**Background**

Builders of radio-controlled cars, boats, aircraft and small robots need a standard-size digital servo with metal gears. It turns a steering or control horn to a commanded angle and holds it there. Heavy vehicles strip weaker servos when a wheel strikes a kerb, and buyers in this class won't pay for a competition unit.

We plan 100,000 a year. Our firm makes small drives. We have plastics, machining, sheet-metal, heat-treatment and electronics departments, and regional suppliers for castings, powder metal, springs, motors, bearings, fasteners and printed goods.

**Goals**

- 15 kgf·cm (1.47 N·m) at 6 V, held for 10 s; 2.26 N·m at 7.4 V, held for 4 s; 0.4 N·m held without limit.
- 333°/s unloaded at 7.4 V.
- 180° of travel. Being driven past either end at full torque must do no damage.
- Free play at the horn under 1°.
- Works cost of at most €7.

**Constraints**

- The body sits in a frame opening of 41 × 20.5 mm. Fixing points lie on 48.6 × 10 mm and take 6 mm rubber grommets.
- Overall height at most 50 mm; mass at most 70 g.
- Horns have the standard 25-tooth socket, 5.9 mm across, and an M3 centre screw. The hardest case is a sideways pull of 15 kgf on a 10 mm horn, rising in proportion at peak torque.
- Supply 6.0 to 7.4 V from the receiver, through a 300 mm lead with a three-way 2.54 mm plug. Command pulse 1520 µs at neutral, up to 333 Hz.
- Use outdoors in dust, vibration and light spray. Immersion isn't required.

# The design

**What the horn asks for**

1. **Load cases.** 15 kgf on a 10 mm horn is 147 N and 1.47 N·m. At 2.26 N·m the same horn pulls 226 N. These two cases size the gears, shaft and bearings. Holding times size the motor's heat.

**Getting 258:1 into a 41 mm opening**

2. **Motor.** A 17 × 18 mm iron-core brushed motor gives 15 mN·m at stall and 16,000 rpm on 7.4 V. Coreless and brushless motors run cooler, but the €7 aim rules them out.

3. **Ratio.** Four stages of 10:50, 12:48, 12:48 and 13:42 make 258.5:1. At 0.9 efficiency a stage, 0.65 overall, and a 3.15 A current limit, the output is 13.5 mN·m × 258.5 × 0.65 = 2.27 N·m. Unloaded speed is 16,000 × 6 / 258.5 = 371°/s. Three stages would need about 6.4:1 each. At module 0.3, our finest hob, that means a 64-tooth wheel 19.8 mm across, which leaves no walls in a 20.5 mm opening.

4. **Folded train.** In a row, the four centre distances add up to 38 mm. With the motor's and output wheel's radii that is 55 mm, too long. So the first and third gears share a 2 mm pin 11 mm from the output, and the second gear is coaxial with the motor, 9 mm further on. The axes span only 20 mm.

5. **Second gear over the motor.** A moulded hood covers the motor pinion and carries the second gear's lower bush. The second wheel is a bell that drops over the hood. This puts its teeth low, beside the first pinion, and its own pinion high, where the third wheel passes over the output wheel.

**Teeth that survive the kerb**

6. **Last two wheels in hardened steel.** At peak the output teeth carry 2.26 / 0.0084 = 269 N. With 4.2 mm face, module 0.4 and a form factor of about 3, the root sees 269 / (4.2 × 0.4) × 3 = 480 MPa. Brass would yield, so the third and output wheels are case-hardened 16MnCr5. Flank stress is estimated at 1,800 MPa, above the 1,500 MPa or so such steel endures, so life at peak must be worked out. The second wheel is brass, whose fatigue at 30 / (1.4 × 0.3) × 3 = 214 MPa needs checking, and the first is aluminium because it is the fastest wheel, so its inertia weighs most on the motor.

7. **Wheels pressed on teeth.** Each compound gear is a hardened pinion whose own teeth, turned down at one end, press into a toothed bore. The teeth carry the torque, so the press only has to hold the wheel in place.

8. **Middle pin.** The third gear's two meshes push the same way, 269 + 108 = 377 N at peak. They bend the 2 mm pin to an estimated 950 MPa, so it is a hardened dowel, its fatigue still to be reckoned.

**Holding the output shaft upright**

9. **Ball bearings.** Their centres are 16.5 mm apart. With the horn force taken at the shaft's tip, the upper one sees 147 × 25 / 16.5 + 186 × 8.4 / 16.5 = 317 N at rated torque, 186 N being the push of the teeth. In a plain bush with friction of 0.15, that costs 317 × 0.15 × 3 mm = 0.14 N·m, a tenth of the output. At peak the load is 488 N in the worst pull direction. A 6 × 13 × 3.5 bearing, rated at 440 N static, would be 11% over. So we use a 6 × 15 × 5 above, bought to a static rating of at least 520 N, and a 5 × 11 × 3 below. The larger bearing costs 1.5 mm of height, 2 g and some money, and its seat runs into the case walls.

10. **Brass shaft.** At the 5.2 mm relief below the spline, peak torsion is about 90 MPa and the horn's pull adds about 90 MPa of bending, some 180 MPa combined. C360 yields at about 125 to 310 MPa by temper, so temper and notch fatigue must be settled. It is cheap to turn and broach, which serves the cost aim.

11. **End stops.** A 2.5 mm steel pin under the output wheel, 6.1 mm from the axis, meets moulded buttresses at ±95°. At peak it presses with 2.26 / 0.0061 = 370 N, about 60 MPa on the nylon cradle.

**Case, sensing and heat**

12. **Three shells.** Gears lie above a 1.4 mm deck; motor, potentiometer and board lie below it. A two-part case would close off one of these rooms. The middle shell is open at both ends, and stepped lips 0.9 mm high locate its neighbours. Four 2 × 30 mm screws clamp the stack, with 6 mm in the top shell. Glass-filled nylon costs less than a machined aluminium middle.

13. **Angle sensing.** A 220° potentiometer sits directly under the output shaft, its tab tight in the shaft's slot, so gear play doesn't enter the reading. A magnetic encoder would last longer but costs more.

14. **Heat.** Holding 1.47 N·m takes about 2.0 A, and 2.0² × 2.1 Ω = 8.4 W is too much for long. The controller is to fold the current back to 0.7 A after 12 s at rated torque or 5 s at peak. That leaves 0.5 N·m at 1 W.

15. **Wiring.** The 1 mm thick FR4 board lies low, beside the motor. Three 1.3 mm cores leave through a rubber boot trapped in a notch. The potentiometer's wires have a service loop, so the board can swing out.

**How it is made**

- Shells: injection moulded PA6-GF30, with main walls of about 1 to 2 mm and 0.5° draft on them.
- Boot: moulded TPE. Label: die-cut PET film.
- Wheels and pinions: turned and hobbed, with broached bores in the wheels. Hobbing gives dense metal at the roots; sintered teeth would be weaker there.
- Output shaft: both journals and the wheel's seat turned in one chucking, then the spline broached.
- Bought: motor, bearings, dowels, screws, potentiometer and plug.

**Assembly and service**

1. Press two bushes and the lower bearing into the middle shell. Fit the motor from below and screw it to the deck.
2. Lower the first gear 1.8 mm off its place, slide it under the hood and insert the middle pin.
3. Add the second gear, the output and the third gear, greased. Bond the stop pin only after the shaft is pressed into its wheel.
4. Lower the top shell, already fitted with its bushes and bearing.
5. Turn the servo over and set the slot to neutral. Fit the potentiometer, then the board and boot. Solder the motor wires and store neutral.
6. Fit the bottom shell and four screws, then the label.

For service, the same four screws free the top shell and the gears lift out in reverse order.

**Check against the brief**

- 1.47 N·m at 6 V: met by calculation. Stall is 12.2 mN·m × 258.5 × 0.65 = 2.05 N·m.
- 2.26 N·m at 7.4 V: 2.27 calculated, with no real margin; to be tested. Past 7.4 / 3.15 = 2.35 Ω, with the winding 30 K warmer, which 4 s at 21 W is likely to bring, it needs a stronger motor.
- Holding times and 0.4 N·m without limit: designed for 12 s, 5 s and 0.5 N·m; to be tested with the firmware, once the winding's temperature is known.
- 333°/s: 371°/s calculated, before the drag of the gears; to be tested.
- 180° travel: met, with stops at ±95°. Full-torque stop impact: to be tested, once the force of stopping the rotor is added to the 370 N.
- Kerb strikes: not shown; the shock torque must be found.
- Play under 1°: tooth backlash alone is about 0.3° and the third gear's pin play adds at least 0.05 / 8.4 rad = 0.34°; the rest must be summed, then tested.
- Sideways pull: not yet shown. The upper bearing sees 317 N at rated torque and 226 × 25 / 16.5 + 286 × 8.4 / 16.5 = 488 N at peak, against a static rating of at least 520 N. The margin at peak is small, about 7%. The lower sees 226 × 8.5 / 16.5 + 286 × 8.1 / 16.5 = 257 N, about a 618/5's full rating, so a stronger one is needed.
- Frame: the 40.4 × 20 mm body fits. The boot stands out 6.2 mm and must flex on the way in; to be tested.
- Fixing points: met, with 4.4 mm holes on 48.6 × 10 mm.
- Height: met, 45.5 of 50 mm. Mass: about 68 of 70 g with the lead, by estimate, so not shown; all pieces must be weighed.
- Horn, lead and plug: met (25 teeth, 5.9 mm, M3; 300 mm; 3 × 2.54 mm). Supply range and pulse response: to be tested with the electronics and firmware.
- Dust, vibration and spray: to be tested. The seams have lips but no seals, and the shaft hole is open; a shaft seal and gaskets must be added.
- 100,000 a year: moulding, bar turning and hobbing suit it, but machine hours must be worked out.
- €7: not costed; costing must precede release. The brushed motor, potentiometer, nylon case and brass shaft serve it.

design.py (build123d, millimetres) builds the pieces and their assembly, and ends with product, the parts list, where each made piece names the folder of its shop programs. Its other words: bodies: what moves as one, the first standing still; joins: how the copies of a body hold; joints: a tree, each at 0 in the pose drawn; couples: gears, screws, belts and cables; cables: drawn only; order: each copy with the way it comes from, and how far; show: about six seconds of the product at work; yearly: how many are made in a year; spec: the ratings, loads, sizes and flows of such a product; drives: what moves each axis; tools: tool points with their payload. Part 1 of 2:

FILE: design.py
"""Standard-size digital servo with metal gears: 15 kgf cm at 6 V, 180 degrees, 25-tooth spline."""

import math

from build123d import *


# Case
CASE_L, CASE_W, CASE_H = 40.4, 20, 38.6
CORNER_R = 1.1
LOWER_SEAM, UPPER_SEAM, SHOULDER = 5.7, 26.7, 36.6
SEAM_BREAK = 0.15  # chamfer on one rim of each shell
EDGE_R = 0.3
DRAFT = 0.5
WALL, TOP_WALL, ROOF = 1.2, 1, 1.1
LIP_T, LIP_H, LIP_PLAY, LIP_LEAD = 0.8, 0.9, 0.05, 0.3  # lips that locate the shells in each other
LIP_WINDOW, CORNER_WINDOW = 7.8, 4.2  # gaps in the lips beside the output wheel and the motor
INSIDE_R, FLOOR_R = 0.4, 0.3  # inside corners of the shells, upright and at the floor
LEAD_IN = 0.3  # chamfer at the mouth of a seat
SCREW_X, SCREW_Y = 18, 7.7
CORNERS = [(i * SCREW_X, j * SCREW_Y) for i in (-1, 1) for j in (-1, 1)]
POST_R = 2.2  # corner posts round the case screws
SCREW_D, SCREW_L, SCREW_PITCH, SCREW_TIP = 2, 30, 0.6, 0.8  # thread-forming
SCREW_HEAD_D, SCREW_HEAD_H, SCREW_HEAD_R = 3.3, 1.3, 0.7
CROSS_L, CROSS_W, CROSS_DEPTH = 2, 0.5, 0.9  # cross recess PH0
SCREW_HOLE, SCREW_PILOT, PILOT_DEPTH = 2.2, 1.65, 8
SCREW_WAIST_Z = (LOWER_SEAM + UPPER_SEAM) / 2  # the holes widen from here to both ends

# Bottom shell
PAD_H, PAD_CHAMFER = 1.5, 32  # chamfered pad between the corner recesses
RECESS_R = 2.6
HEAD_SEAT_D, HEAD_SEAT_Z = 3.5, 2.7  # the heads lie sunk in the recesses
RECESS_BACK_R, RECESS_BACK_Z = 3.5, 2.4  # the recesses seen from inside
DIMPLE_X, DIMPLE_D, DIMPLE_DEPTH, GATE_D = -2.5, 2.6, 0.25, 1  # dimple round the gate

# Top shell
OUT_X = -10.2  # output axis
TAB_L, TAB_W, TAB_Z, TAB_T, TAB_R = 54.4, 18.4, 27.3, 2.5, 0.4
MOUNT_X, MOUNT_Y, MOUNT_D, MOUNT_SLOT = 48.6, 10, 4.4, 2.4  # standard servo mounting holes, for 6 mm grommets
RIB_L, RIB_H, RIB_T = 6.6, 2.3, 1.2
PLATFORM_W, PLATFORM_END, PLATFORM_SLOPE, PLATFORM_DRAFT = 19, 16.8, 45, 3
RINGS = [(16.8, 41), (11.2, 41.6)]  # diameter and top of the two steps round the shaft
SHAFT_HOLE = 6.3
GROOVE_X, GROOVE_W, GROOVE_R, GROOVE_DEPTH = 2.1, 0.6, 3, 0.25
LABEL_X, LABEL_L, LABEL_W, LABEL_R, LABEL_DEPTH = 8.4, 10.6, 16.2, 0.6, 0.3
LABEL_T, LABEL_PLAY = 0.1, 0.2
LABEL_DIMPLE_X, LABEL_DIMPLE_D, LABEL_DIMPLE_DEPTH = 5.5, 2.2, 0.15  # in the floor of the recess
CEILING = CASE_H - ROOF
SPINE_T = 1  # rib that ties the three seats together
SEAT_WALL = 1.7  # round the upper bearing; it runs into the case walls
CORNER_ROOM = 0.2  # between the output wheel and the corner posts

# Gear train: module, pinion teeth, wheel teeth, shift (pinion out, wheel in) and backlash off each gear, from the motor on; 258.5 : 1
STAGES = [(0.3, 10, 50, 0.35, 0.03), (0.3, 12, 48, 0.35, 0.03), (0.3, 12, 48, 0.3, 0.015), (0.4, 13, 42, 0.25, 0.015)]
PRESSURE_ANGLE = 20
PINIONS = [(module, teeth, shift, backlash) for module, teeth, _, shift, backlash in STAGES]
WHEELS = [(module, teeth, -shift, backlash) for module, _, teeth, shift, backlash in STAGES]
CENTRES = [module * (pinion + wheel) / 2 for module, pinion, wheel, *_ in STAGES]
MIDDLE_X = OUT_X + CENTRES[3]
MOTOR_X = MIDDLE_X + CENTRES[0]
PIN_D, PIN_BORE, MIDDLE_PIN_L, PIN_LEAD = 2, 2.03, 16, 0.2  # ISO 8734; pins and teeth run in grease
JOURNAL_D, JOURNAL_L = 1.99, 2  # the second pinion is too small for a bore, and is cut on its shaft
BUSH_D, BUSH_L, BUSH_BORE, BUSH_SEAT, BUSH_BOSS_D, BUSH_PROUD = 4.04, 1.8, 2.02, 4, 6.2, 0.2  # knurled outside
BUSH_POCKET = 3  # behind a bush, for the pin's end and its grease
BREAK = 0.1  # edge break on small turned pieces
DRILL_POINT = 0.3  # of its diameter
END_PLAY, WHEEL_GAP = 0.2, 0.5  # along each shaft, and between wheels that overlap
SHAFT_PLAY = 0.05  # inside motor and potentiometer
STUB_PROUD = 0.2  # the turned-down teeth of a pinion or of the output shaft are pressed through its wheel
STUB_PRESS = {1: 0.03, 2: 0.03, 3: 0.02, 4: 0.03}  # the teeth carry the torque; the press is lighter where pinion and wheel are both hard
STUBS = {1: PINIONS[1], 2: PINIONS[2], 3: PINIONS[3], 4: (0.3, 26, 0, 0)}  # the teeth that carry each wheel
STUB_D = {1: 3.8, 2: 3.8, 3: 5.4, 4: 7.9}  # broached bore of each wheel, over its teeth
STUB_PILOT = {1: 3.1, 2: 3.1, 3: 4.5, 4: 7.1}
BELL_FACE, OUT_FACE = 1.4, 4.2  # width of the teeth of the second wheel and the output wheel
WHEEL_T = {1: 1, 2: 1.7, 3: 2.5, 4: OUT_FACE}  # thickness at the bore
PINION_FACE = {1: BELL_FACE + 2 * WHEEL_GAP, 2: WHEEL_T[3] + WHEEL_GAP + STUB_PROUD, 3: OUT_FACE + WHEEL_GAP}
PINION_L = {n: PINION_FACE[n] + WHEEL_T[n] + STUB_PROUD for n in PINION_FACE}
BELL_D, BELL_BORE, BELL_H = 10.8, 8.5, BELL_FACE + WHEEL_GAP + OUT_FACE  # the second wheel covers the hood
MOTOR_PINION_L, MOTOR_PINION_BORE = 2.2, 1.48

# Middle shell
DECK_Z, DECK_T = 20.6, 1.4  # underside and thickness of the gear deck
DECK_TOP = DECK_Z + DECK_T
SEAT_FLOOR = 0.8  # under the middle pin and its bush
HOOD_D, HOOD_BORE, HOOD_H, HOOD_BOSS_D = 7.8, 4.2, 4, 5.8  # hood over the motor pinion
WHEEL_ROOM = 0.3  # round the first wheel
FIRST_SLIDE, SLIDE_ROOM = 1.8, 0.15  # the first gear goes down this far off its place, and slides under the hood
BAY_WALL_T, BAY_WALL_Z, BAY_PLAY = 1.1, 8.7, 0.15  # wall between motor and board
STOP_ANGLE, STOP_RADIUS = 95, 6.1  # hard stops outside the travel
STOP_L, STOP_CRADLE = 6, 0.9  # each is a buttress on deck and wall that cradles the pin
STOP_CORE_X, STOP_CORE_Y, STOP_CORE = -7.1, 8, (1.5, 1.1)  # cored at the wall against sink marks

# Heights of the gears' lower ends; each lies on what is under it, with its end play above
LOWER_BUSH_Z = DECK_Z + SEAT_FLOOR
FIRST_Z = LOWER_BUSH_Z + BUSH_L
THIRD_Z = OUT_Z = FIRST_Z + PINION_L[1]
SECOND_Z = THIRD_Z + PINION_L[3] - PINION_L[2]
UPPER_BUSH_Z = THIRD_Z + PINION_L[3] + END_PLAY
HOOD_ROOF = FIRST_Z + STUB_PROUD + WHEEL_T[1] + WHEEL_GAP
MOTOR_PINION_Z = HOOD_ROOF - WHEEL_ROOM - MOTOR_PINION_L

# Output shaft and its bearings
OUT_TOP = 45.5
OUT_CHAMFER = 0.3  # under the output wheel's teeth, clear of the first pinion
SPLINE_D, SPLINE_TEETH, SPLINE_ROOT_D, SPLINE_CHAMFER = 5.9, 25, 5.25, 0.55  # 25T standard servo spline, 90 degree grooves
SPLINE_L, SPLINE_RELIEF_D, SPLINE_RELIEF_R = 5.3, 5.2, 0.5  # the grooves run out in a round relief, inside the top shell
HORN_THREAD, HORN_PITCH, HORN_THREAD_L, HORN_DRILL, HORN_DRILL_L, HORN_SINK = 3, 0.5, 5, 2.5, 6.5, 3.3  # M3, for the horn screw
UPPER_BEARING, LOWER_BEARING = (6, 15, 5), (5, 11, 3)  # 696 and 618/5: bore, outside, width
RING_GAP, RING_BREAK = 0.1, 0.15
RING_PRESS, RING_PLAY = 0.04, 0.015  # the outer rings are pressed into the nylon, and the journals slide into the inner ones
LOWER_BEARING_Z = SHAFT_Z = DECK_TOP - LOWER_BEARING[2]
UPPER_BEARING_Z = OUT_Z + OUT_FACE + WHEEL_T[3] + 2 * WHEEL_GAP
COLLAR_D, SHANK_D = 6.8, 6  # shoulders against the upper and the lower inner ring
WHEEL_SHOULDER = 1  # full teeth under the output wheel
WAIST_D, WAIST_L, WAIST_Z = 7.7, 1.4, OUT_Z + OUT_FACE / 2  # the wheel's seat presses on two lands only, which spares the webs beside the stop pin
UPPER_RELIEF_D, LOWER_RELIEF_D, RELIEF = 11, 9.4, 0.2  # room beside the inner rings
CUP_D, CUP_Z = LOWER_BEARING[1] + 2 * WALL, LOWER_BEARING_Z - RELIEF - ROOF  # the lower bearing's seat hangs under the deck
SLOT_W, SLOT_L, SLOT_DEPTH, SLOT_LEAD = 1.5, 3, 2.8, 0.2  # drives the potentiometer
STOP_PIN_D, STOP_PIN_L, STOP_HOLE = 2.5, 8, 2.52  # ISO 8734, bonded flush with the wheel's upper face

# Motor: iron core, carbon brushes, 13,000 rpm at 6 V, 2.1 ohm
MOTOR_D, MOTOR_CAN_L, MOTOR_CAP_D, MOTOR_CAP_L, MOTOR_EDGE_R = 17, 15.5, 15.4, 2.5, 0.7
MOTOR_NOSE_D, MOTOR_NOSE_H, NOSE_PLAY = 6, 1, 0.1
MOTOR_SHAFT_D, MOTOR_WALL, ARMATURE_D, ARMATURE_L, AIR_GAP = 1.5, 3, 11.6, 10, 0.2
MOTOR_SCREW_Y, MOTOR_SCREW_D, MOTOR_SCREW_L, MOTOR_SCREW_HOLE, MOTOR_THREAD_L = 6, 1.6, 3, 1.8, 2.5  # ISO 7045
MOTOR_SCREW_HEAD = (3.2, 1.3)
MOTOR_TAG_Y, MOTOR_TAG = 5.5, (1.5, 0.3, 1)
MOTOR_REAR = DECK_Z - MOTOR_CAN_L - MOTOR_CAP_L
BAY_WALL_X = MOTOR_X - MOTOR_D / 2 - BAY_PLAY - BAY_WALL_T

# Potentiometer
POT_L, POT_W, POT_H, POT_R, POT_PLAY = 11, 9, 5, 1, 0.1
POT_SHAFT_D, POT_SHAFT_IN = 3, 3
POT_TAB_SPAN, POT_TAB_W, POT_TAB_L, POT_TAB_LEAD = 2.9, 1.53, 2.6, 0.4  # its tab is tight in the output shaft's slot
POT_PILOT_D, POT_PILOT_H, POT_PILOT_PLAY = 7, 1.2, 0.05  # centres it under the lower bearing
POT_SCREW_Y, POT_EAR_W, POT_EAR_T, POT_EAR_HOLE = 6.3, 3.4, 0.8, 1.9
POT_SCREW_D, POT_SCREW_L, POT_SCREW_HEAD, POT_SCREW_PILOT = 1.7, 5, (3.2, 1.4), 1.35
POT_BOSS_D, POT_WEB_T = 2 * (POT_SCREW_Y - POT_W / 2 - POT_PLAY), 0.7  # a thin web ties each boss to the wall
POT_TAG_PITCH, POT_TAG_OUT, POT_TAG_DOWN, POT_TAG_W, POT_TAG_T = 2, 1.6, 1.6, 0.8, 0.3
POT_TAGS = [(OUT_X - POT_L / 2 - POT_TAG_OUT, k * POT_TAG_PITCH) for k in (1, 0, -1)]  # plus, wiper, ground
POT_Z = CUP_Z - RELIEF - POT_H  # it seats on its ears, clear of the bearing's seat

# Board
BOARD_Z, BOARD_T, BOARD_W, BOARD_PLAY = 9.2, 1, 17, 0.2
BOARD_X0, BOARD_X1 = WALL - CASE_L / 2 + BOARD_PLAY + LIP_PLAY, BAY_WALL_X - BOARD_PLAY
LEDGE_X, LEDGE_Y, LEDGE_T, PROP_T = (-13.8, -4), 7.4, 1, 1.6  # ribs above the board and props below it, which clamp it
WIRE_PITCH, POT_WIRE_PITCH, WIRE_HOLE = 2, 1.6, 0.8
LEAD_PADS = [(-13.6, k * WIRE_PITCH) for k in (-1, 0, 1)]  # signal, plus, ground
POT_PADS = [(-1.5, k * POT_WIRE_PITCH - 5.7) for k in (-1, 0, 1)]  # plus, wiper, ground
MOTOR_PADS = [(-3.3, k * 3.1) for k in (-1, 1)]

# Boot and lead
CORE_D, MOTOR_WIRE_D, POT_WIRE_D = 1.3, 1, 0.7
WIRE_BEND, WIRE_ROOM = 3.2, 0.05  # radius in diameters, and room beside a wire
POT_LOOP_Y = -1.8  # middle of the service loop, which lets the board swing out
NECK_W, NECK_H, NECK_L, NECK_SQUEEZE = 5.6, 3, 2.2, 0.3  # the notch is this size and pinches the neck
FLANGE_W, FLANGE_H, FLANGE_T = 7.6, 3.8, 0.9
BOOT_ROOT, BOOT_TIP, BOOT_L, BOOT_R = (6.6, 3.2), (5.2, 2.6), 4.3, 0.5
BOOT_X, LEAD_Z = WALL - CASE_L / 2, LOWER_SEAM + NECK_H / 2
PLUG_L, PLUG_W, PLUG_H, PLUG_PITCH, PLUG_KEY = 14, 7.9, 2.6, 2.54, 0.6  # three-way 2.54 mm servo plug
PLUG_SOCKET, PLUG_WINDOW, PLUG_ENTRY = (1, 6), (1.5, 3, 0.4), (1.6, 2)
LEAD_X, LEAD_SAG = -52, 0.5
PLUG_X = -72  # the 300 mm lead is drawn short

UP = (Align.CENTER, Align.CENTER, Align.MIN)
DOWN = (Align.CENTER, Align.CENTER, Align.MAX)
FLIPPED = (180, 0, 0)


def level(z):
    return Plane.XY.offset(z)


def polar(radius, angle):
    return radius * math.cos(angle), radius * math.sin(angle)


def tip_d(gear):
    module, teeth, shift, _ = gear
    return module * (teeth + 2 + 2 * shift)


def flank(gear, across=None):
    """Radius and half angle of a tooth at its root, where its involute starts, half way up and at its tip."""
    module, teeth, shift, backlash = gear
    alpha, pitch = math.radians(PRESSURE_ANGLE), module * teeth / 2
    base, root, tip = pitch * math.cos(alpha), pitch + module * (shift - 1.25), (across or tip_d(gear)) / 2
    thick = module * (math.pi / 2 + 2 * shift * math.tan(alpha)) - backlash

    def half(radius):
        roll = math.acos(min(base / radius, 1))
        return thick / (2 * pitch) + math.tan(alpha) - alpha - math.tan(roll) + roll

    start = max(base, root)
    return [(r, half(r)) for r in (root, start, (start + tip) / 2, tip)]


def toothed(gear, across=None):
    """Outline of an involute spur gear with a tooth on +x; across cuts the teeth down to that diameter."""
    root, start, middle, tip = flank(gear, across)
    step = 2 * math.pi / gear[1]
    with BuildSketch() as outline:
        with BuildLine():
            for at in (k * step for k in range(gear[1])):
                for side in (-1, 1):
                    ThreePointArc(*(polar(r, at + side * a) for r, a in (start, middle, tip)))
                    if start[0] > root[0]:
                        Line(*(polar(r, at + side * a) for r, a in (root, start)))
                ThreePointArc(*(polar(tip[0], at + side * tip[1]) for side in (-1, 0, 1)))
                ThreePointArc(*(polar(root[0], at + a) for a in (root[1], step / 2, step - root[1])))
        make_face()
    return outline.sketch


def drafted(plan, foot, top, angle=DRAFT):
    """A plan extruded from the height foot to the height top, narrowing on its way."""
    way, solids = math.copysign(1, top - foot), []
    for face in plan.faces():
        with BuildPart() as body:
            extrude(level(foot) * face, abs(top - foot), dir=(0, 0, way))
            draft(body.faces().filter_by(Plane.XY, reverse=True), Plane((0, 0, foot), z_dir=(0, 0, way)), angle)
        solids.append(body.solid())
    return Compound(solids)


def hollow(plan, mouth, floor):
    """A drafted pocket from the height mouth to the height floor, rounded where it ends."""
    with BuildPart() as pocket:
        add(drafted(plan, mouth, floor))
        fillet(edges_at(pocket, floor), FLOOR_R)
    return pocket.part


def case_plan():
    with BuildSketch() as plan:
        RectangleRounded(CASE_L, CASE_W, CORNER_R)
    return plan.sketch


def disc(d):
    with BuildSketch() as plan:
        Circle(d / 2)
    return plan.sketch


def corner_patches(radius):
    """The four corners of the case, each rounded about its screw."""
    with BuildSketch() as patches:
        for x, y in CORNERS:
            with Locations((x + math.copysign(POST_R, x), y + math.copysign(POST_R, y))):
                RectangleRounded(2 * (radius + POST_R), 2 * (radius + POST_R), radius)
    return patches.sketch


def room(wall, post_r, corner_r=INSIDE_R):
    """The inside of a shell in plan, between its walls and corner posts."""
    with BuildSketch() as plan:
        Rectangle(CASE_L - 2 * wall, CASE_W - 2 * wall)
        add(corner_patches(post_r), mode=Mode.SUBTRACT)
        if corner_r:
            fillet(plan.vertices().filter_by(lambda v: math.isclose(abs(v.X), CASE_L / 2 - wall) or math.isclose(abs(v.Y), CASE_W / 2 - wall)), corner_r)
    return plan.sketch


def lip_windows(x):
    """The gaps in a lip at that end of the case where a round piece fills it: at three walls and at two corner posts."""
    out = 90 - math.copysign(90, x)
    with BuildSketch() as windows:
        with Locations((x, 0)):
            for turn, width in ((0, LIP_WINDOW), (45, CORNER_WINDOW), (90, LIP_WINDOW)):
                for side in (-1, 1):
                    Rectangle(CASE_W, width, rotation=out + side * turn, align=(Align.MIN, Align.CENTER))
    return windows.sketch


def platform(z, inset):
    """The raised top, standing on height z: round about the output axis, sloping at the far end."""
    radius, end, rise = PLATFORM_W / 2 - inset, PLATFORM_END - inset, CASE_H - SHOULDER
    with BuildPart() as top:
        with BuildSketch(level(z)):
            with BuildLine():
                Polyline((OUT_X, radius), (end, radius), (end, -radius), (OUT_X, -radius))
                ThreePointArc((OUT_X, radius), (OUT_X - radius, 0), (OUT_X, -radius))
            make_face()
        extrude(amount=rise, dir=(0, 0, 1))
        draft(top.faces().sort_by(Axis.X)[0], level(z), PLATFORM_DRAFT)
        draft(top.faces().sort_by(Axis.X)[-1], level(z), PLATFORM_SLOPE)
    return top.part


def seat(d, depth, lead=LEAD_IN):
    """A round seat with a lead-in; its mouth lies on z = 0 and it runs up."""
    with BuildPart() as pocket:
        Cylinder(d / 2, depth, align=UP)
        Cone(d / 2 + lead, d / 2, lead, align=UP)
    return pocket.part


def edges_at(part, z):
    return part.edges().filter_by(lambda e: abs(e.bounding_box().min.Z - z) < 1e-4 and abs(e.bounding_box().max.Z - z) < 1e-4)


def make_top_shell():
    tab_top, bearing_top = TAB_Z + TAB_T, UPPER_BEARING_Z + UPPER_BEARING[2]
    boss_z, pins, in_wall = UPPER_BUSH_Z + BUSH_PROUD, [(MIDDLE_X, 0), (MOTOR_X, 0)], (PLATFORM_W - ROOF) / 2
    over_wheel = OUT_Z + OUT_FACE + WHEEL_GAP
    with BuildPart() as tabs:
        with BuildSketch(level(TAB_Z)):
            RectangleRounded(TAB_L, TAB_W, TAB_R)
        extrude(amount=TAB_T)
        fillet(edges_at(tabs, tab_top), EDGE_R)
        with BuildSketch(level(TAB_Z)):
            with GridLocations(MOUNT_X, MOUNT_Y, 2, 2):
                Circle(MOUNT_D / 2)
            with GridLocations(TAB_L, MOUNT_Y, 2, 2):
                Rectangle(TAB_L - MOUNT_X, MOUNT_SLOT)
        extrude(amount=TAB_T, mode=Mode.SUBTRACT)
        with BuildSketch(Plane.XZ):
            heel, toe = (CASE_L - TOP_WALL) / 2, CASE_L / 2 + RIB_L
            Polygon((heel, tab_top), (toe, tab_top), (heel, tab_top + RIB_H * (toe - heel) / RIB_L), align=None)
            mirror(about=Plane.YZ)
        extrude(amount=RIB_T / 2, both=True)
    with BuildPart() as crown:
        add(platform(SHOULDER, 0))
        fillet(edges_at(crown, CASE_H) + crown.faces().sort_by(Axis.X)[-1].edges().group_by(Axis.Z)[1], EDGE_R)
        for (d, top), foot in zip(RINGS, (CASE_H, RINGS[0][1])):
            with Locations((OUT_X, 0, foot)):
                Cylinder(d / 2, top - foot, align=UP)
            fillet(edges_at(crown, top), EDGE_R)
        with BuildSketch(level(CASE_H)):
            with Locations((GROOVE_X, 0)):
                Rectangle(GROOVE_W, CASE_W, align=(Align.MAX, Align.CENTER))
                Circle(GROOVE_R + GROOVE_W)
                Circle(GROOVE_R, mode=Mode.SUBTRACT)
                Rectangle(CASE_W, CASE_W, align=(Align.MIN, Align.CENTER), mode=Mode.SUBTRACT)
        extrude(amount=-GROOVE_DEPTH, mode=Mode.SUBTRACT)
        with BuildSketch(level(CASE_H)):
            with Locations((LABEL_X, 0)):
                RectangleRounded(LABEL_L, LABEL_W, LABEL_R)
        extrude(amount=-LABEL_DEPTH, mode=Mode.SUBTRACT)
        with Locations((LABEL_DIMPLE_X, 0, CASE_H - LABEL_DEPTH)):
            Cone(LABEL_DIMPLE_D / 2 - 2 * LABEL_DIMPLE_DEPTH, LABEL_DIMPLE_D / 2, LABEL_DIMPLE_DEPTH, align=DOWN, mode=Mode.SUBTRACT)
    with BuildPart() as shell:
        add(drafted(case_plan(), TAB_Z, SHOULDER))
        fillet(edges_at(shell, SHOULDER), EDGE_R)
        extrude(level(UPPER_SEAM) * case_plan(), TAB_Z - UPPER_SEAM)
        chamfer(edges_at(shell, UPPER_SEAM), SEAM_BREAK)
        add(tabs.part)
        add(crown.part)
        # gear room
        add(hollow(room(TOP_WALL, POST_R), UPPER_SEAM, SHOULDER - ROOF), mode=Mode.SUBTRACT)
        with Locations((OUT_X, 0)):
            add(drafted(disc(tip_d(WHEELS[3]) + 2 * CORNER_ROOM), over_wheel, UPPER_SEAM, -DRAFT), mode=Mode.SUBTRACT)
        add(platform(SHOULDER - ROOF, ROOF), mode=Mode.SUBTRACT)
        # bosses for the upper bearing, merged with the walls, and for the two bushes, ribbed to them
        with BuildSketch(level(CEILING)):
            with Locations((OUT_X, 0)):
                Circle(UPPER_BEARING[1] / 2 + SEAT_WALL)
                Rectangle(MOTOR_X - OUT_X, SPINE_T, align=(Align.MIN, Align.CENTER))
            with Locations(pins):
                Circle(BUSH_BOSS_D / 2)
                Rectangle(SPINE_T, 2 * in_wall)
        extrude(amount=boss_z - CEILING)
        with Locations((OUT_X, 0, boss_z)):
            add(seat(UPPER_BEARING[1] - RING_PRESS, bearing_top - boss_z), mode=Mode.SUBTRACT)
            Cylinder(UPPER_RELIEF_D / 2, RINGS[0][1] - ROOF - boss_z, align=UP, mode=Mode.SUBTRACT)
            Cylinder(SHAFT_HOLE / 2, OUT_TOP - boss_z, align=UP, mode=Mode.SUBTRACT)
        with Locations([(x, y, boss_z) for x, y in pins]):
            add(seat(BUSH_SEAT, BUSH_L - BUSH_PROUD), mode=Mode.SUBTRACT)
        for (x, y), roof in zip(pins, (LOWER_BUSH_Z + MIDDLE_PIN_L + WHEEL_ROOM, CEILING - LABEL_DEPTH)):
            with Locations((x, y, boss_z)):
                Cylinder(BUSH_POCKET / 2, roof - boss_z, align=UP, mode=Mode.SUBTRACT)
        with Locations([(x, y, UPPER_SEAM) for x, y in CORNERS]):
            add(seat(SCREW_PILOT, PILOT_DEPTH), mode=Mode.SUBTRACT)
    return shell.part


def make_middle_shell():
    lip, lip_top, in_wall = TOP_WALL + LIP_PLAY, UPPER_SEAM + LIP_H, (CASE_W - WALL) / 2
    boss_top, hood_top, under_wheel = FIRST_Z - BUSH_PROUD, SECOND_Z - BUSH_PROUD, OUT_Z - WHEEL_GAP
    seat_d, first_room = LOWER_BEARING[1] - RING_PRESS, tip_d(WHEELS[0]) / 2 + WHEEL_ROOM
    with BuildSketch() as hood_wall:
        with Locations((MOTOR_X, 0)):
            Circle(HOOD_D / 2)
        with Locations((MIDDLE_X, 0)):
            Circle(first_room, mode=Mode.SUBTRACT)
    with BuildPart() as hood:
        add(drafted(hood_wall.sketch, DECK_TOP, DECK_TOP + HOOD_H))
        with Locations((MOTOR_X, 0, DECK_TOP)):
            Cylinder(HOOD_BORE / 2, HOOD_ROOF - DECK_TOP, align=UP, mode=Mode.SUBTRACT)
        with Locations((MOTOR_X, 0)):
            add(drafted(disc(HOOD_BOSS_D), HOOD_ROOF, hood_top))
        with Locations(Location((MOTOR_X, 0, hood_top), FLIPPED)):
            add(seat(BUSH_SEAT, BUSH_L - BUSH_PROUD), mode=Mode.SUBTRACT)
            Cylinder(BUSH_POCKET / 2, hood_top - HOOD_ROOF - WALL, align=UP, mode=Mode.SUBTRACT)
    with BuildSketch() as stops:
        along, pin_y = polar(STOP_RADIUS, math.radians(180 - STOP_ANGLE))
        with Locations((OUT_X + along + STOP_PIN_D / 2 - STOP_CRADLE, in_wall)):
            Rectangle(STOP_L, in_wall - pin_y + STOP_PIN_D, align=(Align.MIN, Align.MAX))
        with Locations((OUT_X + along, pin_y)):
            Circle(STOP_PIN_D / 2, mode=Mode.SUBTRACT)
        with Locations((OUT_X, 0)):
            Circle(LOWER_BEARING[1] / 2 + LIP_PLAY, mode=Mode.SUBTRACT)
        with Locations((MIDDLE_X - FIRST_SLIDE, 0)):
            Circle(tip_d(WHEELS[0]) / 2 + SLIDE_ROOM, mode=Mode.SUBTRACT)
        mirror(about=Plane.XZ)
    with BuildSketch() as stop_cores:
        with Locations([(STOP_CORE_X, side * STOP_CORE_Y) for side in (-1, 1)]):
            SlotOverall(*STOP_CORE)
    with BuildSketch() as bay_wall:
        with Locations((BAY_WALL_X, 0)):
            Rectangle(BAY_WALL_T, 2 * in_wall, align=(Align.MIN, Align.CENTER))
    with BuildSketch() as ledges:
        with Locations([(x, LEDGE_Y) for x in LEDGE_X]):
            Rectangle(LEDGE_T, in_wall - LEDGE_Y, align=(Align.CENTER, Align.MIN))
        mirror(about=Plane.XZ)
    with BuildSketch() as pot_bosses:
        with Locations((OUT_X, POT_SCREW_Y)):
            Circle(POT_BOSS_D / 2)
            Rectangle(POT_WEB_T, in_wall - POT_SCREW_Y, align=(Align.CENTER, Align.MIN))
        mirror(about=Plane.XZ)
    with BuildPart() as shell:
        add(drafted(case_plan(), LOWER_SEAM, UPPER_SEAM))
        chamfer(edges_at(shell, LOWER_SEAM), SEAM_BREAK)
        extrude(level(UPPER_SEAM) * room(lip, POST_R + LIP_PLAY), LIP_H)
        chamfer(edges_at(shell, lip_top), LIP_LEAD)
        extrude(level(UPPER_SEAM) * lip_windows(OUT_X), LIP_H, mode=Mode.SUBTRACT)
        # gear deck, with a well above it and the room for motor and board below
        add(hollow(room(lip + LIP_T, POST_R + LIP_PLAY + LIP_T, 0), lip_top, DECK_TOP), mode=Mode.SUBTRACT)
        add(hollow(room(WALL, POST_R), LOWER_SEAM, DECK_Z), mode=Mode.SUBTRACT)
        with Locations((OUT_X, 0, under_wheel)):
            Cylinder(tip_d(WHEELS[3]) / 2 + CORNER_ROOM, lip_top - under_wheel, align=UP, mode=Mode.SUBTRACT)
        add(hood.part)
        with Locations((OUT_X, 0)):
            add(drafted(disc(CUP_D), DECK_Z, CUP_Z))
        with Locations((MIDDLE_X, 0, DECK_TOP)):
            Cylinder(BUSH_BOSS_D / 2, boss_top - DECK_TOP, align=UP)
        add(drafted(bay_wall.sketch, DECK_Z, BAY_WALL_Z))
        add(drafted(ledges.sketch, DECK_Z, BOARD_Z + BOARD_T))
        add(drafted(pot_bosses.sketch, DECK_Z, POT_Z + POT_EAR_T))
        # seats and holes
        with Locations([(OUT_X, side * POT_SCREW_Y, POT_Z + POT_EAR_T) for side in (-1, 1)]):
            add(seat(POT_SCREW_PILOT, POT_SCREW_L), mode=Mode.SUBTRACT)
        with Locations(Location((OUT_X, 0, DECK_TOP), FLIPPED)):
            add(seat(seat_d, LOWER_BEARING[2]), mode=Mode.SUBTRACT)
            Cylinder(LOWER_RELIEF_D / 2, LOWER_BEARING[2] + RELIEF, align=UP, mode=Mode.SUBTRACT)
        with Locations((OUT_X, 0, CUP_Z)):
            add(seat(POT_PILOT_D + POT_PILOT_PLAY, DECK_TOP - CUP_Z), mode=Mode.SUBTRACT)
        add(drafted(stops.sketch, DECK_TOP - LEAD_IN, under_wheel))
        add(drafted(stop_cores.sketch, lip_top, DECK_TOP), mode=Mode.SUBTRACT)
        with Locations((MOTOR_X, 0, DECK_Z)):
            add(seat(MOTOR_NOSE_D + NOSE_PLAY, DECK_T), mode=Mode.SUBTRACT)
            with GridLocations(0, 2 * MOTOR_SCREW_Y, 1, 2):
                Cylinder(MOTOR_SCREW_HOLE / 2, DECK_T, align=UP, mode=Mode.SUBTRACT)
        with Locations(Location((MIDDLE_X, 0, boss_top), FLIPPED)):
            add(seat(BUSH_SEAT, boss_top - LOWER_BUSH_Z), mode=Mode.SUBTRACT)
        with Locations(CORNERS):
            for seam in (LOWER_SEAM, UPPER_SEAM):
                add(drafted(disc(SCREW_HOLE), SCREW_WAIST_Z, seam, -DRAFT), mode=Mode.SUBTRACT)
        with Locations((-CASE_L / 2, 0, LOWER_SEAM)):
            Box(4 * WALL, NECK_W, NECK_H, align=UP, mode=Mode.SUBTRACT)
    return shell.part


def make_bottom_shell():
    lip, lip_top = WALL + LIP_PLAY, LOWER_SEAM + LIP_H
    lean = 2 * (LOWER_SEAM - PAD_H) * math.tan(math.radians(DRAFT))
    with BuildPart() as well:
        add(hollow(room(lip + LIP_T, POST_R + LIP_PLAY + LIP_T, 0), lip_top, WALL))
        extrude(level(WALL) * corner_patches(RECESS_BACK_R), RECESS_BACK_Z - WALL, mode=Mode.SUBTRACT)
    with BuildPart() as pad:
        with BuildSketch(level(PAD_H)):
            Rectangle(CASE_L - lean, CASE_W - lean)
        extrude(amount=-PAD_H)
        draft(pad.faces().filter_by(Plane.XY, reverse=True), level(PAD_H), -PAD_CHAMFER)
        extrude(corner_patches(RECESS_R), PAD_H, mode=Mode.SUBTRACT)
    with BuildSketch() as props:
        with Locations([(x, LEDGE_Y - BOARD_PLAY) for x in LEDGE_X]):
            Rectangle(PROP_T, BOARD_W / 2 - LEDGE_Y + BOARD_PLAY, align=(Align.CENTER, Align.MIN))
        mirror(about=Plane.XZ)
    with BuildPart() as shell:
        add(drafted(case_plan(), LOWER_SEAM, PAD_H))
        chamfer(edges_at(shell, LOWER_SEAM), SEAM_BREAK)
        add(pad.part)
        extrude(level(LOWER_SEAM) * room(lip, POST_R + LIP_PLAY), LIP_H)
        chamfer(edges_at(shell, lip_top), LIP_LEAD)
        extrude(level(LOWER_SEAM) * lip_windows(MOTOR_X), LIP_H, mode=Mode.SUBTRACT)
        add(well.part, mode=Mode.SUBTRACT)
        with Locations((MOTOR_X, 0, DECK_Z - MOTOR_CAN_L - WHEEL_ROOM)):
            Cylinder(MOTOR_D / 2 + BAY_PLAY, MOTOR_CAN_L, align=UP, mode=Mode.SUBTRACT)
        add(drafted(props.sketch, WALL, BOARD_Z))
        # room for the boot's inner flange
        with Locations((BOOT_X, 0, LEAD_Z - FLANGE_H / 2 - LIP_PLAY)):
            Box(2 * FLANGE_T, FLANGE_W + 2 * BOARD_PLAY, FLANGE_H, align=(Align.MIN, Align.CENTER, Align.MIN), mode=Mode.SUBTRACT)
        with Locations([(x, y, PAD_H) for x, y in CORNERS]):
            Cylinder(HEAD_SEAT_D / 2, HEAD_SEAT_Z - PAD_H, align=UP, mode=Mode.SUBTRACT)
            Cylinder(SCREW_HOLE / 2, LOWER_SEAM - PAD_H, align=UP, mode=Mode.SUBTRACT)
        with Locations((DIMPLE_X, 0)):
            Cone(DIMPLE_D / 2, DIMPLE_D / 2 - 2 * DIMPLE_DEPTH, DIMPLE_DEPTH, align=UP, mode=Mode.SUBTRACT)
            Cylinder(GATE_D / 2, DIMPLE_DEPTH, align=UP)
    return shell.part


def make_boot():
    """Its origin lies on the inner face of the end wall; the lead leaves along -x."""
    with BuildPart() as boot:
        with BuildSketch(Plane.YZ):
            RectangleRounded(FLANGE_W, FLANGE_H, BOOT_R)
        extrude(amount=FLANGE_T)
        with BuildSketch(Plane.YZ):
            RectangleRounded(NECK_W + NECK_SQUEEZE, NECK_H + NECK_SQUEEZE, EDGE_R)
        extrude(amount=-NECK_L)
        with BuildSketch(Plane.YZ.offset(-NECK_L)):
            RectangleRounded(FLANGE_W, FLANGE_H, BOOT_R)
        extrude(amount=-FLANGE_T)
        with BuildSketch(Plane.YZ.offset(-NECK_L - FLANGE_T)):
            RectangleRounded(*BOOT_ROOT, BOOT_R)
        with BuildSketch(Plane.YZ.offset(-NECK_L - FLANGE_T - BOOT_L)):
            RectangleRounded(*BOOT_TIP, BOOT_R)
        loft(ruled=True)
        with BuildSketch(Plane.YZ):
            SlotOverall(3 * CORE_D, CORE_D)
        extrude(amount=NECK_L + FLANGE_T + BOOT_L, both=True, mode=Mode.SUBTRACT)
    return boot.part


def make_label():
    with BuildPart() as label:
        with BuildSketch():
            RectangleRounded(LABEL_L - 2 * LABEL_PLAY, LABEL_W - 2 * LABEL_PLAY, LABEL_R)
        extrude(amount=LABEL_T)
    return label.part


def stub_bore(n):
    """The toothed bore of wheel n."""
    with BuildSketch() as bore:
        add(toothed(STUBS[n], STUB_D[n]))
        Circle(STUB_PILOT[n] / 2)
    return bore.sketch


def stubbed(n, length):
    """The teeth that carry wheel n; the end that is turned down for it lies on z = 0."""
    with BuildPart() as part:
        extrude(toothed(STUBS[n]), length)
        with BuildSketch(Plane.XZ):
            r, out, stub = (STUB_D[n] + STUB_PRESS[n]) / 2, tip_d(STUBS[n]), WHEEL_T[n] + STUB_PROUD
            Polygon((r - STUB_PROUD, 0), (out, 0), (out, stub), (r, stub), (r, STUB_PROUD), align=None)
        revolve(axis=Axis.Z, mode=Mode.SUBTRACT)
    return part.part


def pinion(n):
    """The bored steel pinion of compound gear n; its stub end lies on z = 0."""
    with BuildPart() as part:
        add(stubbed(n, PINION_L[n]))
        Cylinder(PIN_BORE / 2, PINION_L[n], align=UP, mode=Mode.SUBTRACT)
    return part.part


def flat_wheel(n):
    with BuildPart() as wheel:
        extrude(toothed(WHEELS[n - 1]), WHEEL_T[n])
        extrude(stub_bore(n), WHEEL_T[n], mode=Mode.SUBTRACT)
    return wheel.part


def make_output_shaft():
    """Its lower end lies on z = 0."""
    top, collar, wheel_top = OUT_TOP - SHAFT_Z, UPPER_BEARING_Z - END_PLAY - SHAFT_Z, OUT_Z + OUT_FACE + STUB_PROUD - SHAFT_Z
    teeth_l = WHEEL_SHOULDER + OUT_FACE + STUB_PROUD
    with BuildPart() as spline:
        with BuildSketch(level(top)):
            Circle(SPLINE_D / 2)
            with PolarLocations(SPLINE_ROOT_D / 2 + 1, SPLINE_TEETH, start_angle=180):
                RegularPolygon(1, 4, mode=Mode.SUBTRACT)
        extrude(amount=-SPLINE_L)
        with BuildSketch(Plane.XZ):
            Polygon((SPLINE_D / 2 - SPLINE_CHAMFER, top), (SPLINE_D / 2 + SPLINE_CHAMFER, top - 2 * SPLINE_CHAMFER), (SPLINE_D / 2 + SPLINE_CHAMFER, top), align=None)
        revolve(axis=Axis.Z, mode=Mode.SUBTRACT)
    with BuildPart() as shaft:
        Cylinder((LOWER_BEARING[0] - RING_PLAY) / 2, LOWER_BEARING[2], align=UP)
        chamfer(edges_at(shaft, 0), LEAD_IN)
        with Locations((0, 0, LOWER_BEARING[2])):
            Cylinder(SHANK_D / 2, wheel_top - teeth_l - LOWER_BEARING[2], align=UP)
        with Locations(Location((0, 0, wheel_top), FLIPPED)):
            add(stubbed(4, teeth_l))
        with BuildSketch(Plane.XZ):
            with Locations((WAIST_D / 2 + SPLINE_RELIEF_R, WAIST_Z - SHAFT_Z)):
                SlotCenterToCenter(WAIST_L, 2 * SPLINE_RELIEF_R, rotation=90)
        revolve(axis=Axis.Z, mode=Mode.SUBTRACT)
        with Locations((0, 0, wheel_top)):
            Cylinder(COLLAR_D / 2, collar - wheel_top, align=UP)
            Cylinder((UPPER_BEARING[0] - RING_PLAY) / 2, top - SPLINE_L - wheel_top, align=UP)
        add(spline.part)
        with Locations((0, 0, top - SPLINE_L)):
            Torus(SPLINE_RELIEF_D / 2 + SPLINE_RELIEF_R, SPLINE_RELIEF_R, mode=Mode.SUBTRACT)
        with BuildSketch():
            SlotOverall(SLOT_L, SLOT_W)
        extrude(amount=SLOT_DEPTH, mode=Mode.SUBTRACT)
        chamfer(shaft.faces().sort_by(Axis.Z)[0].inner_wires()[0].edges(), SLOT_LEAD)
        with Locations((0, 0, top)):
            Cylinder(HORN_THREAD / 2, HORN_THREAD_L, align=DOWN, mode=Mode.SUBTRACT)
            Cylinder(HORN_DRILL / 2, HORN_DRILL_L, align=DOWN, mode=Mode.SUBTRACT)
            Cone(0, HORN_SINK / 2, HORN_SINK / 2, align=DOWN, mode=Mode.SUBTRACT)
        with Locations((0, 0, top - HORN_DRILL_L)):
            Cone(0, HORN_DRILL / 2, DRILL_POINT * HORN_DRILL, align=DOWN, mode=Mode.SUBTRACT)
    return shaft.part


def make_output_gear():
    """Its underside lies on z = 0."""
    with BuildPart() as gear:
        add(flat_wheel(4))
        with BuildSketch(Plane.XZ):
            tip = tip_d(WHEELS[3]) / 2
            Polygon((tip - OUT_CHAMFER, 0), (tip + OUT_CHAMFER, 0), (tip + OUT_CHAMFER, 2 * OUT_CHAMFER), align=None)
        revolve(axis=Axis.Z, mode=Mode.SUBTRACT)
        with Locations((-STOP_RADIUS, 0)):
            Cylinder(STOP_HOLE / 2, OUT_FACE, align=UP, mode=Mode.SUBTRACT)
    return gear.part


def make_first_pinion():
    return pinion(1)


def make_second_pinion():
    """The end of its lower journal lies on z = 0."""
    with BuildPart() as part:
        Cylinder(JOURNAL_D / 2, PINION_L[2] + 2 * JOURNAL_L, align=UP)
        chamfer(part.edges().filter_by(GeomType.CIRCLE), LEAD_IN)
        with Locations((0, 0, JOURNAL_L)):
            add(stubbed(2, PINION_L[2]))
    return part.part


def make_third_pinion():
    return pinion(3)


def make_first_wheel():
    return flat_wheel(1)


def make_third_wheel():
    return flat_wheel(3)


def make_second_wheel():
    with BuildPart() as wheel:
        Cylinder(BELL_D / 2, BELL_H, align=UP)
        chamfer(edges_at(wheel, BELL_H), LEAD_IN)
        extrude(toothed(WHEELS[1]), BELL_FACE)
        Cylinder(BELL_BORE / 2, BELL_H - WHEEL_T[2], align=UP, mode=Mode.SUBTRACT)
        extrude(stub_bore(2), BELL_H, mode=Mode.SUBTRACT)
    return wheel.part


def make_motor_pinion():
    with BuildPart() as part:
        extrude(toothed(PINIONS[0]), MOTOR_PINION_L)
        Cylinder(MOTOR_PINION_BORE / 2, MOTOR_PINION_L, align=UP, mode=Mode.SUBTRACT)
    return part.part


def make_pin_bush():
    """It is pressed in with the end at z = 0 first, and takes its pin from the other."""
    with BuildPart() as bush:
        Cylinder(BUSH_D / 2, BUSH_L, align=UP)
        chamfer(edges_at(bush, 0), LEAD_IN)
        with Locations(Location((0, 0, BUSH_L), FLIPPED)):
            add(seat(BUSH_BORE, BUSH_L, PIN_LEAD), mode=Mode.SUBTRACT)
    return bush.part


def make_board():
    with BuildPart() as board:
        with BuildSketch() as plan:
            with Locations((BOARD_X0, 0)):
                Rectangle(BOARD_X1 - BOARD_X0, BOARD_W, align=(Align.MIN, Align.CENTER))
            add(corner_patches(POST_R + BOARD_PLAY + LIP_PLAY), mode=Mode.SUBTRACT)
            with Locations(LEAD_PADS + POT_PADS + MOTOR_PADS):
                Circle(WIRE_HOLE / 2, mode=Mode.SUBTRACT)
        extrude(amount=BOARD_T)
    return board.part


def make_motor():
    """Its face lies on z = 0."""
    length = MOTOR_CAN_L + MOTOR_CAP_L
    with BuildPart() as motor:
        Cylinder(MOTOR_D / 2, MOTOR_CAN_L, align=DOWN)
        fillet(edges_at(motor, 0), MOTOR_EDGE_R)
        Cylinder(MOTOR_CAP_D / 2, length, align=DOWN)
        Cylinder(MOTOR_NOSE_D / 2, MOTOR_NOSE_H, align=UP)
        Cylinder(MOTOR_NOSE_D / 2, length + MOTOR_NOSE_H, align=DOWN)
        with Locations([(0, side * MOTOR_TAG_Y, -length) for side in (-1, 1)]):
            Box(*MOTOR_TAG, align=DOWN)
        with Locations((0, 0, -MOTOR_WALL)):
            Cylinder(ARMATURE_D / 2 + AIR_GAP, ARMATURE_L + 2 * AIR_GAP, align=DOWN, mode=Mode.SUBTRACT)
        with Locations((0, 0, -length)):
            Cylinder((MOTOR_SHAFT_D + SHAFT_PLAY) / 2, length + MOTOR_NOSE_H, align=UP, mode=Mode.SUBTRACT)
        with GridLocations(0, 2 * MOTOR_SCREW_Y, 1, 2):
            Cylinder(MOTOR_SCREW_D / 2, MOTOR_THREAD_L, align=DOWN, mode=Mode.SUBTRACT)
    return motor.part


def make_motor_rotor():
    with BuildPart() as rotor:
        with Locations((0, 0, MOTOR_PINION_Z + MOTOR_PINION_L - DECK_Z)):
            Cylinder(MOTOR_SHAFT_D / 2, MOTOR_PINION_Z + MOTOR_PINION_L - MOTOR_REAR - SHAFT_PLAY, align=DOWN)
        chamfer(rotor.edges().filter_by(GeomType.CIRCLE), BREAK)
        with Locations((0, 0, -MOTOR_WALL - AIR_GAP)):
            Cylinder(ARMATURE_D / 2, ARMATURE_L, align=DOWN)
    return rotor.part


def make_potentiometer():
    """Its back lies on z = 0."""
    with BuildPart() as pot:
        with BuildSketch():
            RectangleRounded(POT_L, POT_W, POT_R)
        extrude(amount=POT_H)
        with BuildSketch():
            SlotCenterToCenter(2 * POT_SCREW_Y, POT_EAR_W, rotation=90)
            with GridLocations(0, 2 * POT_SCREW_Y, 1, 2):
                Circle(POT_EAR_HOLE / 2, mode=Mode.SUBTRACT)
        extrude(amount=POT_EAR_T)
        with Locations([(x - OUT_X, y, POT_EAR_T) for x, y in POT_TAGS]):
            Box(POT_TAG_OUT, POT_TAG_W, POT_TAG_T, align=(Align.MIN, Align.CENTER, Align.MAX))
            Box(POT_TAG_T, POT_TAG_W, POT_TAG_DOWN, align=DOWN)
        Cylinder(POT_PILOT_D / 2, POT_H + POT_PILOT_H, align=UP)
        chamfer(edges_at(pot, POT_H + POT_PILOT_H), BREAK)
        with Locations((0, 0, POT_H + POT_PILOT_H)):
            Cylinder((POT_SHAFT_D + SHAFT_PLAY) / 2, POT_SHAFT_IN + POT_PILOT_H, align=DOWN, mode=Mode.SUBTRACT)
    return pot.part


def make_potentiometer_shaft():
    shoulder = SHAFT_Z - RELIEF - POT_Z
    with BuildPart() as shaft:
        with Locations((0, 0, shoulder)):
            Cylinder(POT_SHAFT_D / 2, shoulder - POT_H + POT_SHAFT_IN, align=DOWN)
        with BuildSketch(level(shoulder)):
            SlotOverall(POT_TAB_SPAN, POT_TAB_W)
        extrude(amount=POT_TAB_L)
        chamfer(edges_at(shaft, shoulder + POT_TAB_L), POT_TAB_LEAD)
    return shaft.part


def bearing_ring(size, outer):
    bore, outside, width = size
    pitch = (bore + outside) / 2
    with BuildPart() as ring:
        Cylinder(outside / 2 if outer else (pitch - RING_GAP) / 2 - (outside - bore) / 16, width, align=UP)
        Cylinder((pitch + RING_GAP) / 2 - (outside - bore) / 16 if outer else bore / 2, width, align=UP, mode=Mode.SUBTRACT)
        chamfer(ring.edges().filter_by(GeomType.CIRCLE).group_by(SortBy.RADIUS)[-1 if outer else 0], RING_BREAK)
    return ring.part


def make_upper_inner_ring():
    return bearing_ring(UPPER_BEARING, False)


def make_upper_outer_ring():
    return bearing_ring(UPPER_BEARING, True)


def make_lower_inner_ring():
    return bearing_ring(LOWER_BEARING, False)


def make_lower_outer_ring():
    return bearing_ring(LOWER_BEARING, True)


def dowel(d, length):
    with BuildPart() as pin:
        Cylinder(d / 2, length, align=UP)
        chamfer(pin.edges().filter_by(GeomType.CIRCLE), PIN_LEAD)
    return pin.part


def make_middle_pin():
    return dowel(PIN_D, MIDDLE_PIN_L)


def make_stop_pin():
    return dowel(STOP_PIN_D, STOP_PIN_L)


def pan_screw(d, length, head_d, head_h, tip):
    with BuildPart() as screw:
        Cylinder(head_d / 2, head_h, align=UP)
        fillet(edges_at(screw, head_h), SCREW_HEAD_R)
        Cylinder(d / 2, length, align=DOWN)
        chamfer(edges_at(screw, -length), tip * d / 4)
        for plane in (Plane.XZ, Plane.YZ):
            with BuildSketch(plane):
                with Locations((0, head_h)):
                    Trapezoid(CROSS_L, CROSS_DEPTH, 55, rotation=180, align=(Align.CENTER, Align.MIN))
            extrude(amount=CROSS_W / 2, both=True, mode=Mode.SUBTRACT)
    return screw.part

def make_case_screw():
    return pan_screw(SCREW_D, SCREW_L, SCREW_HEAD_D, SCREW_HEAD_H, SCREW_TIP)


def make_motor_screw():
    return pan_screw(MOTOR_SCREW_D, MOTOR_SCREW_L, *MOTOR_SCREW_HEAD, SCREW_TIP / 2)


def make_potentiometer_screw():
    return pan_screw(POT_SCREW_D, POT_SCREW_L, *POT_SCREW_HEAD, SCREW_TIP)


def make_plug():
    """It lies on z = 0; the lead enters at y = 0 and the sockets open toward -y."""
    ways = [k * PLUG_PITCH for k in (-1, 0, 1)]
    with BuildPart() as plug:
        Box(PLUG_W, PLUG_L, PLUG_H, align=(Align.CENTER, Align.MAX, Align.MIN))
        chamfer(plug.edges().filter_by(Axis.Y).group_by(Axis.Z)[0], PLUG_KEY)
        with Locations([(x, -PLUG_L, PLUG_H / 2) for x in ways]):
            Box(PLUG_SOCKET[0], 2 * PLUG_SOCKET[1], PLUG_SOCKET[0], mode=Mode.SUBTRACT)
        with Locations([(x, 0, PLUG_H / 2) for x in ways]):
            Box(PLUG_ENTRY[0], 2 * PLUG_ENTRY[1], PLUG_ENTRY[0], mode=Mode.SUBTRACT)
        with Locations([(x, -PLUG_L / 2, PLUG_H) for x in ways]):
            Box(*PLUG_WINDOW, align=DOWN, mode=Mode.SUBTRACT)
    return plug.part


def meshed(stage, wheel_turn, toward):
    """How far a stage's pinion is turned to mesh with its wheel, which sees it in the direction toward."""
    _, pinion_teeth, wheel_teeth, *_ = STAGES[stage]
    teeth_past = (toward - wheel_turn) * wheel_teeth / 360 % 1
    return toward + 180 - (0.5 - teeth_past) * 360 / pinion_teeth


THIRD_TURN = meshed(3, 0, 0)
SECOND_TURN = meshed(2, THIRD_TURN, 0)
FIRST_TURN = meshed(1, SECOND_TURN, 180)
MOTOR_TURN = meshed(0, FIRST_TURN, 0)

if __name__ == "__main__":
    bush, case_screw, motor_screw, pot_screw = make_pin_bush(), make_case_screw(), make_motor_screw(), make_potentiometer_screw()
    assembly = Compound(children=[
        Location() * make_middle_shell(),  # Middle shell-1
        Location() * make_top_shell(),  # Top shell-1
        Location() * make_bottom_shell(),  # Bottom shell-1
        *[Location((x, y, HEAD_SEAT_Z), FLIPPED) * case_screw for x, y in CORNERS],  # Case screw
        Location((LABEL_X, 0, CASE_H - LABEL_DEPTH)) * make_label(),  # Label-1
        Location((BOOT_X, 0, LEAD_Z)) * make_boot(),  # Boot-1
        Location((PLUG_X, 0, 0), -90) * make_plug(),  # Plug-1
        Location((0, 0, BOARD_Z)) * make_board(),  # Board-1
        Location((MOTOR_X, 0, DECK_Z)) * make_motor(),  # Motor-1
        Location((MOTOR_X, 0, DECK_Z)) * make_motor_rotor(),  # Motor rotor-1
        *[Location((MOTOR_X, side * MOTOR_SCREW_Y, DECK_TOP)) * motor_screw for side in (-1, 1)],  # Motor screw
        Location((OUT_X, 0, POT_Z)) * make_potentiometer(),  # Potentiometer-1
        Location((OUT_X, 0, POT_Z)) * make_potentiometer_shaft(),  # Potentiometer shaft-1
        *[Location((OUT_X, side * POT_SCREW_Y, POT_Z), FLIPPED) * pot_screw for side in (-1, 1)],  # Potentiometer screw
        Location((MIDDLE_X, 0, LOWER_BUSH_Z)) * bush,  # Pin bush-1
        *[Location((x, 0, UPPER_BUSH_Z + BUSH_L), FLIPPED) * bush for x in (MIDDLE_X, MOTOR_X)],  # Pin bush
        Location((MOTOR_X, 0, SECOND_Z - BUSH_L)) * bush,  # Pin bush-4
        Location((MIDDLE_X, 0, LOWER_BUSH_Z)) * make_middle_pin(),  # Middle pin-1
        Location((MOTOR_X, 0, MOTOR_PINION_Z), MOTOR_TURN) * make_motor_pinion(),  # Motor pinion-1
        Location((MIDDLE_X, 0, FIRST_Z + STUB_PROUD), FIRST_TURN) * make_first_wheel(),  # First wheel-1
        Location((MIDDLE_X, 0, FIRST_Z), FIRST_TURN) * make_first_pinion(),  # First pinion-1
        Location((MOTOR_X, 0, SECOND_Z + STUB_PROUD + WHEEL_T[2] - BELL_H), SECOND_TURN) * make_second_wheel(),  # Second wheel-1
        Location((MOTOR_X, 0, SECOND_Z - JOURNAL_L), SECOND_TURN) * make_second_pinion(),  # Second pinion-1
        Location((MIDDLE_X, 0, THIRD_Z + PINION_FACE[3]), THIRD_TURN) * make_third_wheel(),  # Third wheel-1
        Location((MIDDLE_X, 0, THIRD_Z + PINION_L[3]), (180, 0, -THIRD_TURN)) * make_third_pinion(),  # Third pinion-1
        Location((OUT_X, 0, SHAFT_Z)) * make_output_shaft(),  # Output shaft-1
        Location((OUT_X, 0, OUT_Z)) * make_output_gear(),  # Output gear-1
        Location((OUT_X - STOP_RADIUS, 0, OUT_Z + OUT_FACE - STOP_PIN_L)) * make_stop_pin(),  # Stop pin-1
        Location((OUT_X, 0, LOWER_BEARING_Z)) * make_lower_inner_ring(),  # Lower inner ring-1
        Location((OUT_X, 0, LOWER_BEARING_Z)) * make_lower_outer_ring(),  # Lower outer ring-1
        Location((OUT_X, 0, UPPER_BEARING_Z)) * make_upper_inner_ring(),  # Upper inner ring-1
        Location((OUT_X, 0, UPPER_BEARING_Z)) * make_upper_outer_ring(),  # Upper outer ring-1
    ])

Z = [0, 0, 1]
ABOVE, BELOW = {"from": Z, "travel": 25}, {"from": [0, 0, -1], "travel": 35}
CASE_FINISH = "#33343f plastic"
MOTOR = "brushed DC motor 17 x 18, 7.4 V, 16000 rpm, stall 15 mNm at 3.5 A"
POTENTIOMETER = "servo potentiometer 5k linear, 220 degrees, flatted shaft 3"
UPPER_BALLS, LOWER_BALLS = "ball bearing 696, 6 x 15 x 5, static rating at least 520 N, greased", "ball bearing 618/5, 5 x 11 x 3, greased"


def lead_core(k, finish):
    """One core of the flat lead, from its pad through the boot to the plug."""
    y, (pad_x, pad_y) = k * CORE_D, LEAD_PADS[k + 1]
    return {"d": CORE_D, "finish": finish, "through": [
        ["case", [pad_x, pad_y, BOARD_Z], [-1, 0, -1]],
        ["case", [BOOT_X + FLANGE_T, y, LEAD_Z], [-1, 0, 0]],
        ["case", [BOOT_X - NECK_L - FLANGE_T - BOOT_L, y, LEAD_Z], [-1, 0, 0]],
        ["case", [LEAD_X, y, LEAD_Z - LEAD_SAG], [-1, 0, 0]],
        ["case", [PLUG_X, k * PLUG_PITCH, PLUG_H / 2], [-1, 0, 0]]]}


def motor_wire(k, finish):
    """Down from its pad and along the floor to the motor's tag; the bend is the slack that lets the board out."""
    (x, y), bend = MOTOR_PADS[k], WIRE_BEND * MOTOR_WIRE_D
    z = MOTOR_REAR - MOTOR_WIRE_D / 2 - WIRE_ROOM
    return {"d": MOTOR_WIRE_D, "finish": finish, "through": [
        ["case", [x, y, BOARD_Z], [0, 0, -1]],
        ["case", [x, y, z + bend], [0, 0, -1]],
        ["case", [x + bend, y, z], [1, 0, 0]],
        ["case", [MOTOR_X - MOTOR_TAG[0] / 2, math.copysign(MOTOR_TAG_Y, y), z], [1, 0, 0]]]}


def pot_wire(k, finish):
    """From its tag along the potentiometer's back, and over a service loop beside it down to its pad."""
    (tag_x, tag_y), (x, y), bend = POT_TAGS[k], POT_PADS[k], WIRE_BEND * POT_WIRE_D
    z, loop = POT_Z - POT_WIRE_D / 2 - WIRE_ROOM, POT_LOOP_Y - y
    return {"d": POT_WIRE_D, "finish": finish, "through": [
        ["case", [tag_x + POT_TAG_T / 2, tag_y, z], [1, 0, 0]],
        ["case", [x - bend, POT_LOOP_Y + loop, z], [1, 0, 0]],
        ["case", [x, POT_LOOP_Y + loop, z + bend], Z],
        ["case", [x, POT_LOOP_Y, z + bend + loop], [0, -1, 0]],
        ["case", [x, y, z + bend], [0, 0, -1]],
        ["case", [x, y, BOARD_Z + BOARD_T], [0, 0, -1]]]}


product = {
    "name": "Digital servo, metal gears, 15 kgf cm",
    "yearly": 100000,
    "pieces": {
        "Top shell": {"folder": "top_shell", "material": "PA6-GF30", "finish": CASE_FINISH},
        "Middle shell": {"folder": "middle_shell", "material": "PA6-GF30", "finish": CASE_FINISH},
        "Bottom shell": {"folder": "bottom_shell", "material": "PA6-GF30", "finish": CASE_FINISH},
        "Boot": {"folder": "boot", "material": "TPE", "finish": "black rubber"},
        "Label": {"folder": "label", "material": "PET", "finish": CASE_FINISH},
        "Board": {"folder": "board", "material": "FR4", "finish": "green"},
        "Output shaft": {"folder": "output_shaft", "material": "brass C360", "finish": "brass"},
        "Output gear": {"folder": "output_gear", "material": "case-hardening steel 16MnCr5", "finish": "steel"},
        "Third wheel": {"folder": "third_wheel", "material": "case-hardening steel 16MnCr5", "finish": "steel"},
        "Second wheel": {"folder": "second_wheel", "material": "brass C360", "finish": "brass"},
        "First wheel": {"folder": "first_wheel", "material": "aluminium 7075-T6", "finish": "aluminium"},
        "Third pinion": {"folder": "third_pinion", "material": "case-hardening steel 16MnCr5", "finish": "steel"},
        "Second pinion": {"folder": "second_pinion", "material": "case-hardening steel 16MnCr5", "finish": "steel"},
        "First pinion": {"folder": "first_pinion", "material": "case-hardening steel 16MnCr5", "finish": "steel"},
        "Motor pinion": {"folder": "motor_pinion", "material": "brass C360", "finish": "brass"},
        "Pin bush": {"folder": "pin_bush", "material": "brass C360", "finish": "brass"},
        "Motor": {"bought": MOTOR, "material": "steel", "finish": "zinc steel", "grams": 12.5, "threads": [
            {"male": False, "d": MOTOR_SCREW_D, "pitch": 0.35, "from": [0, side * MOTOR_SCREW_Y, 0], "to": [0, side * MOTOR_SCREW_Y, -MOTOR_THREAD_L]} for side in (-1, 1)]},
        "Motor rotor": {"bought": MOTOR, "material": "steel", "finish": "copper", "grams": 5.5},
        "Potentiometer": {"bought": POTENTIOMETER, "material": "PBT-GF30", "finish": "green plastic", "grams": 1},
        "Potentiometer shaft": {"bought": POTENTIOMETER, "material": "acetal (POM)", "finish": "black plastic", "grams": 0.2},
        "Upper inner ring": {"bought": UPPER_BALLS, "material": "bearing steel", "finish": "steel", "grams": 1.4},
        "Upper outer ring": {"bought": UPPER_BALLS, "material": "bearing steel", "finish": "steel", "grams": 2.4},
        "Lower inner ring": {"bought": LOWER_BALLS, "material": "bearing steel", "finish": "steel", "grams": 0.4},
        "Lower outer ring": {"bought": LOWER_BALLS, "material": "bearing steel", "finish": "steel", "grams": 0.75},
        "Middle pin": {"bought": "hardened dowel pin 2 m6 x 16, steel, ISO 8734", "material": "hardened steel, 60 HRC", "finish": "ground steel", "grams": 0.39},
        "Stop pin": {"bought": "hardened dowel pin 2.5 m6 x 8, steel, ISO 8734", "material": "hardened steel, 60 HRC", "finish": "ground steel", "grams": 0.3},
        "Case screw": {"bought": "thread-forming screw for plastics 2 x 30, small pan head, cross recess", "material": "steel", "finish": "blackened steel", "grams": 0.7,
                       "threads": [{"male": True, "d": SCREW_D, "pitch": -SCREW_PITCH, "from": [0, 0, 0], "to": [0, 0, -SCREW_L]}]},
        "Motor screw": {"bought": "ISO7045 M1.6x3"},
        "Potentiometer screw": {"bought": "TAPPING 1.7x5"},
        "Plug": {"bought": "servo plug, three ways at 2.54 mm, keyed, 3 A, 5 A for seconds", "material": "PBT-GF30", "finish": "black plastic", "grams": 0.6},
    },
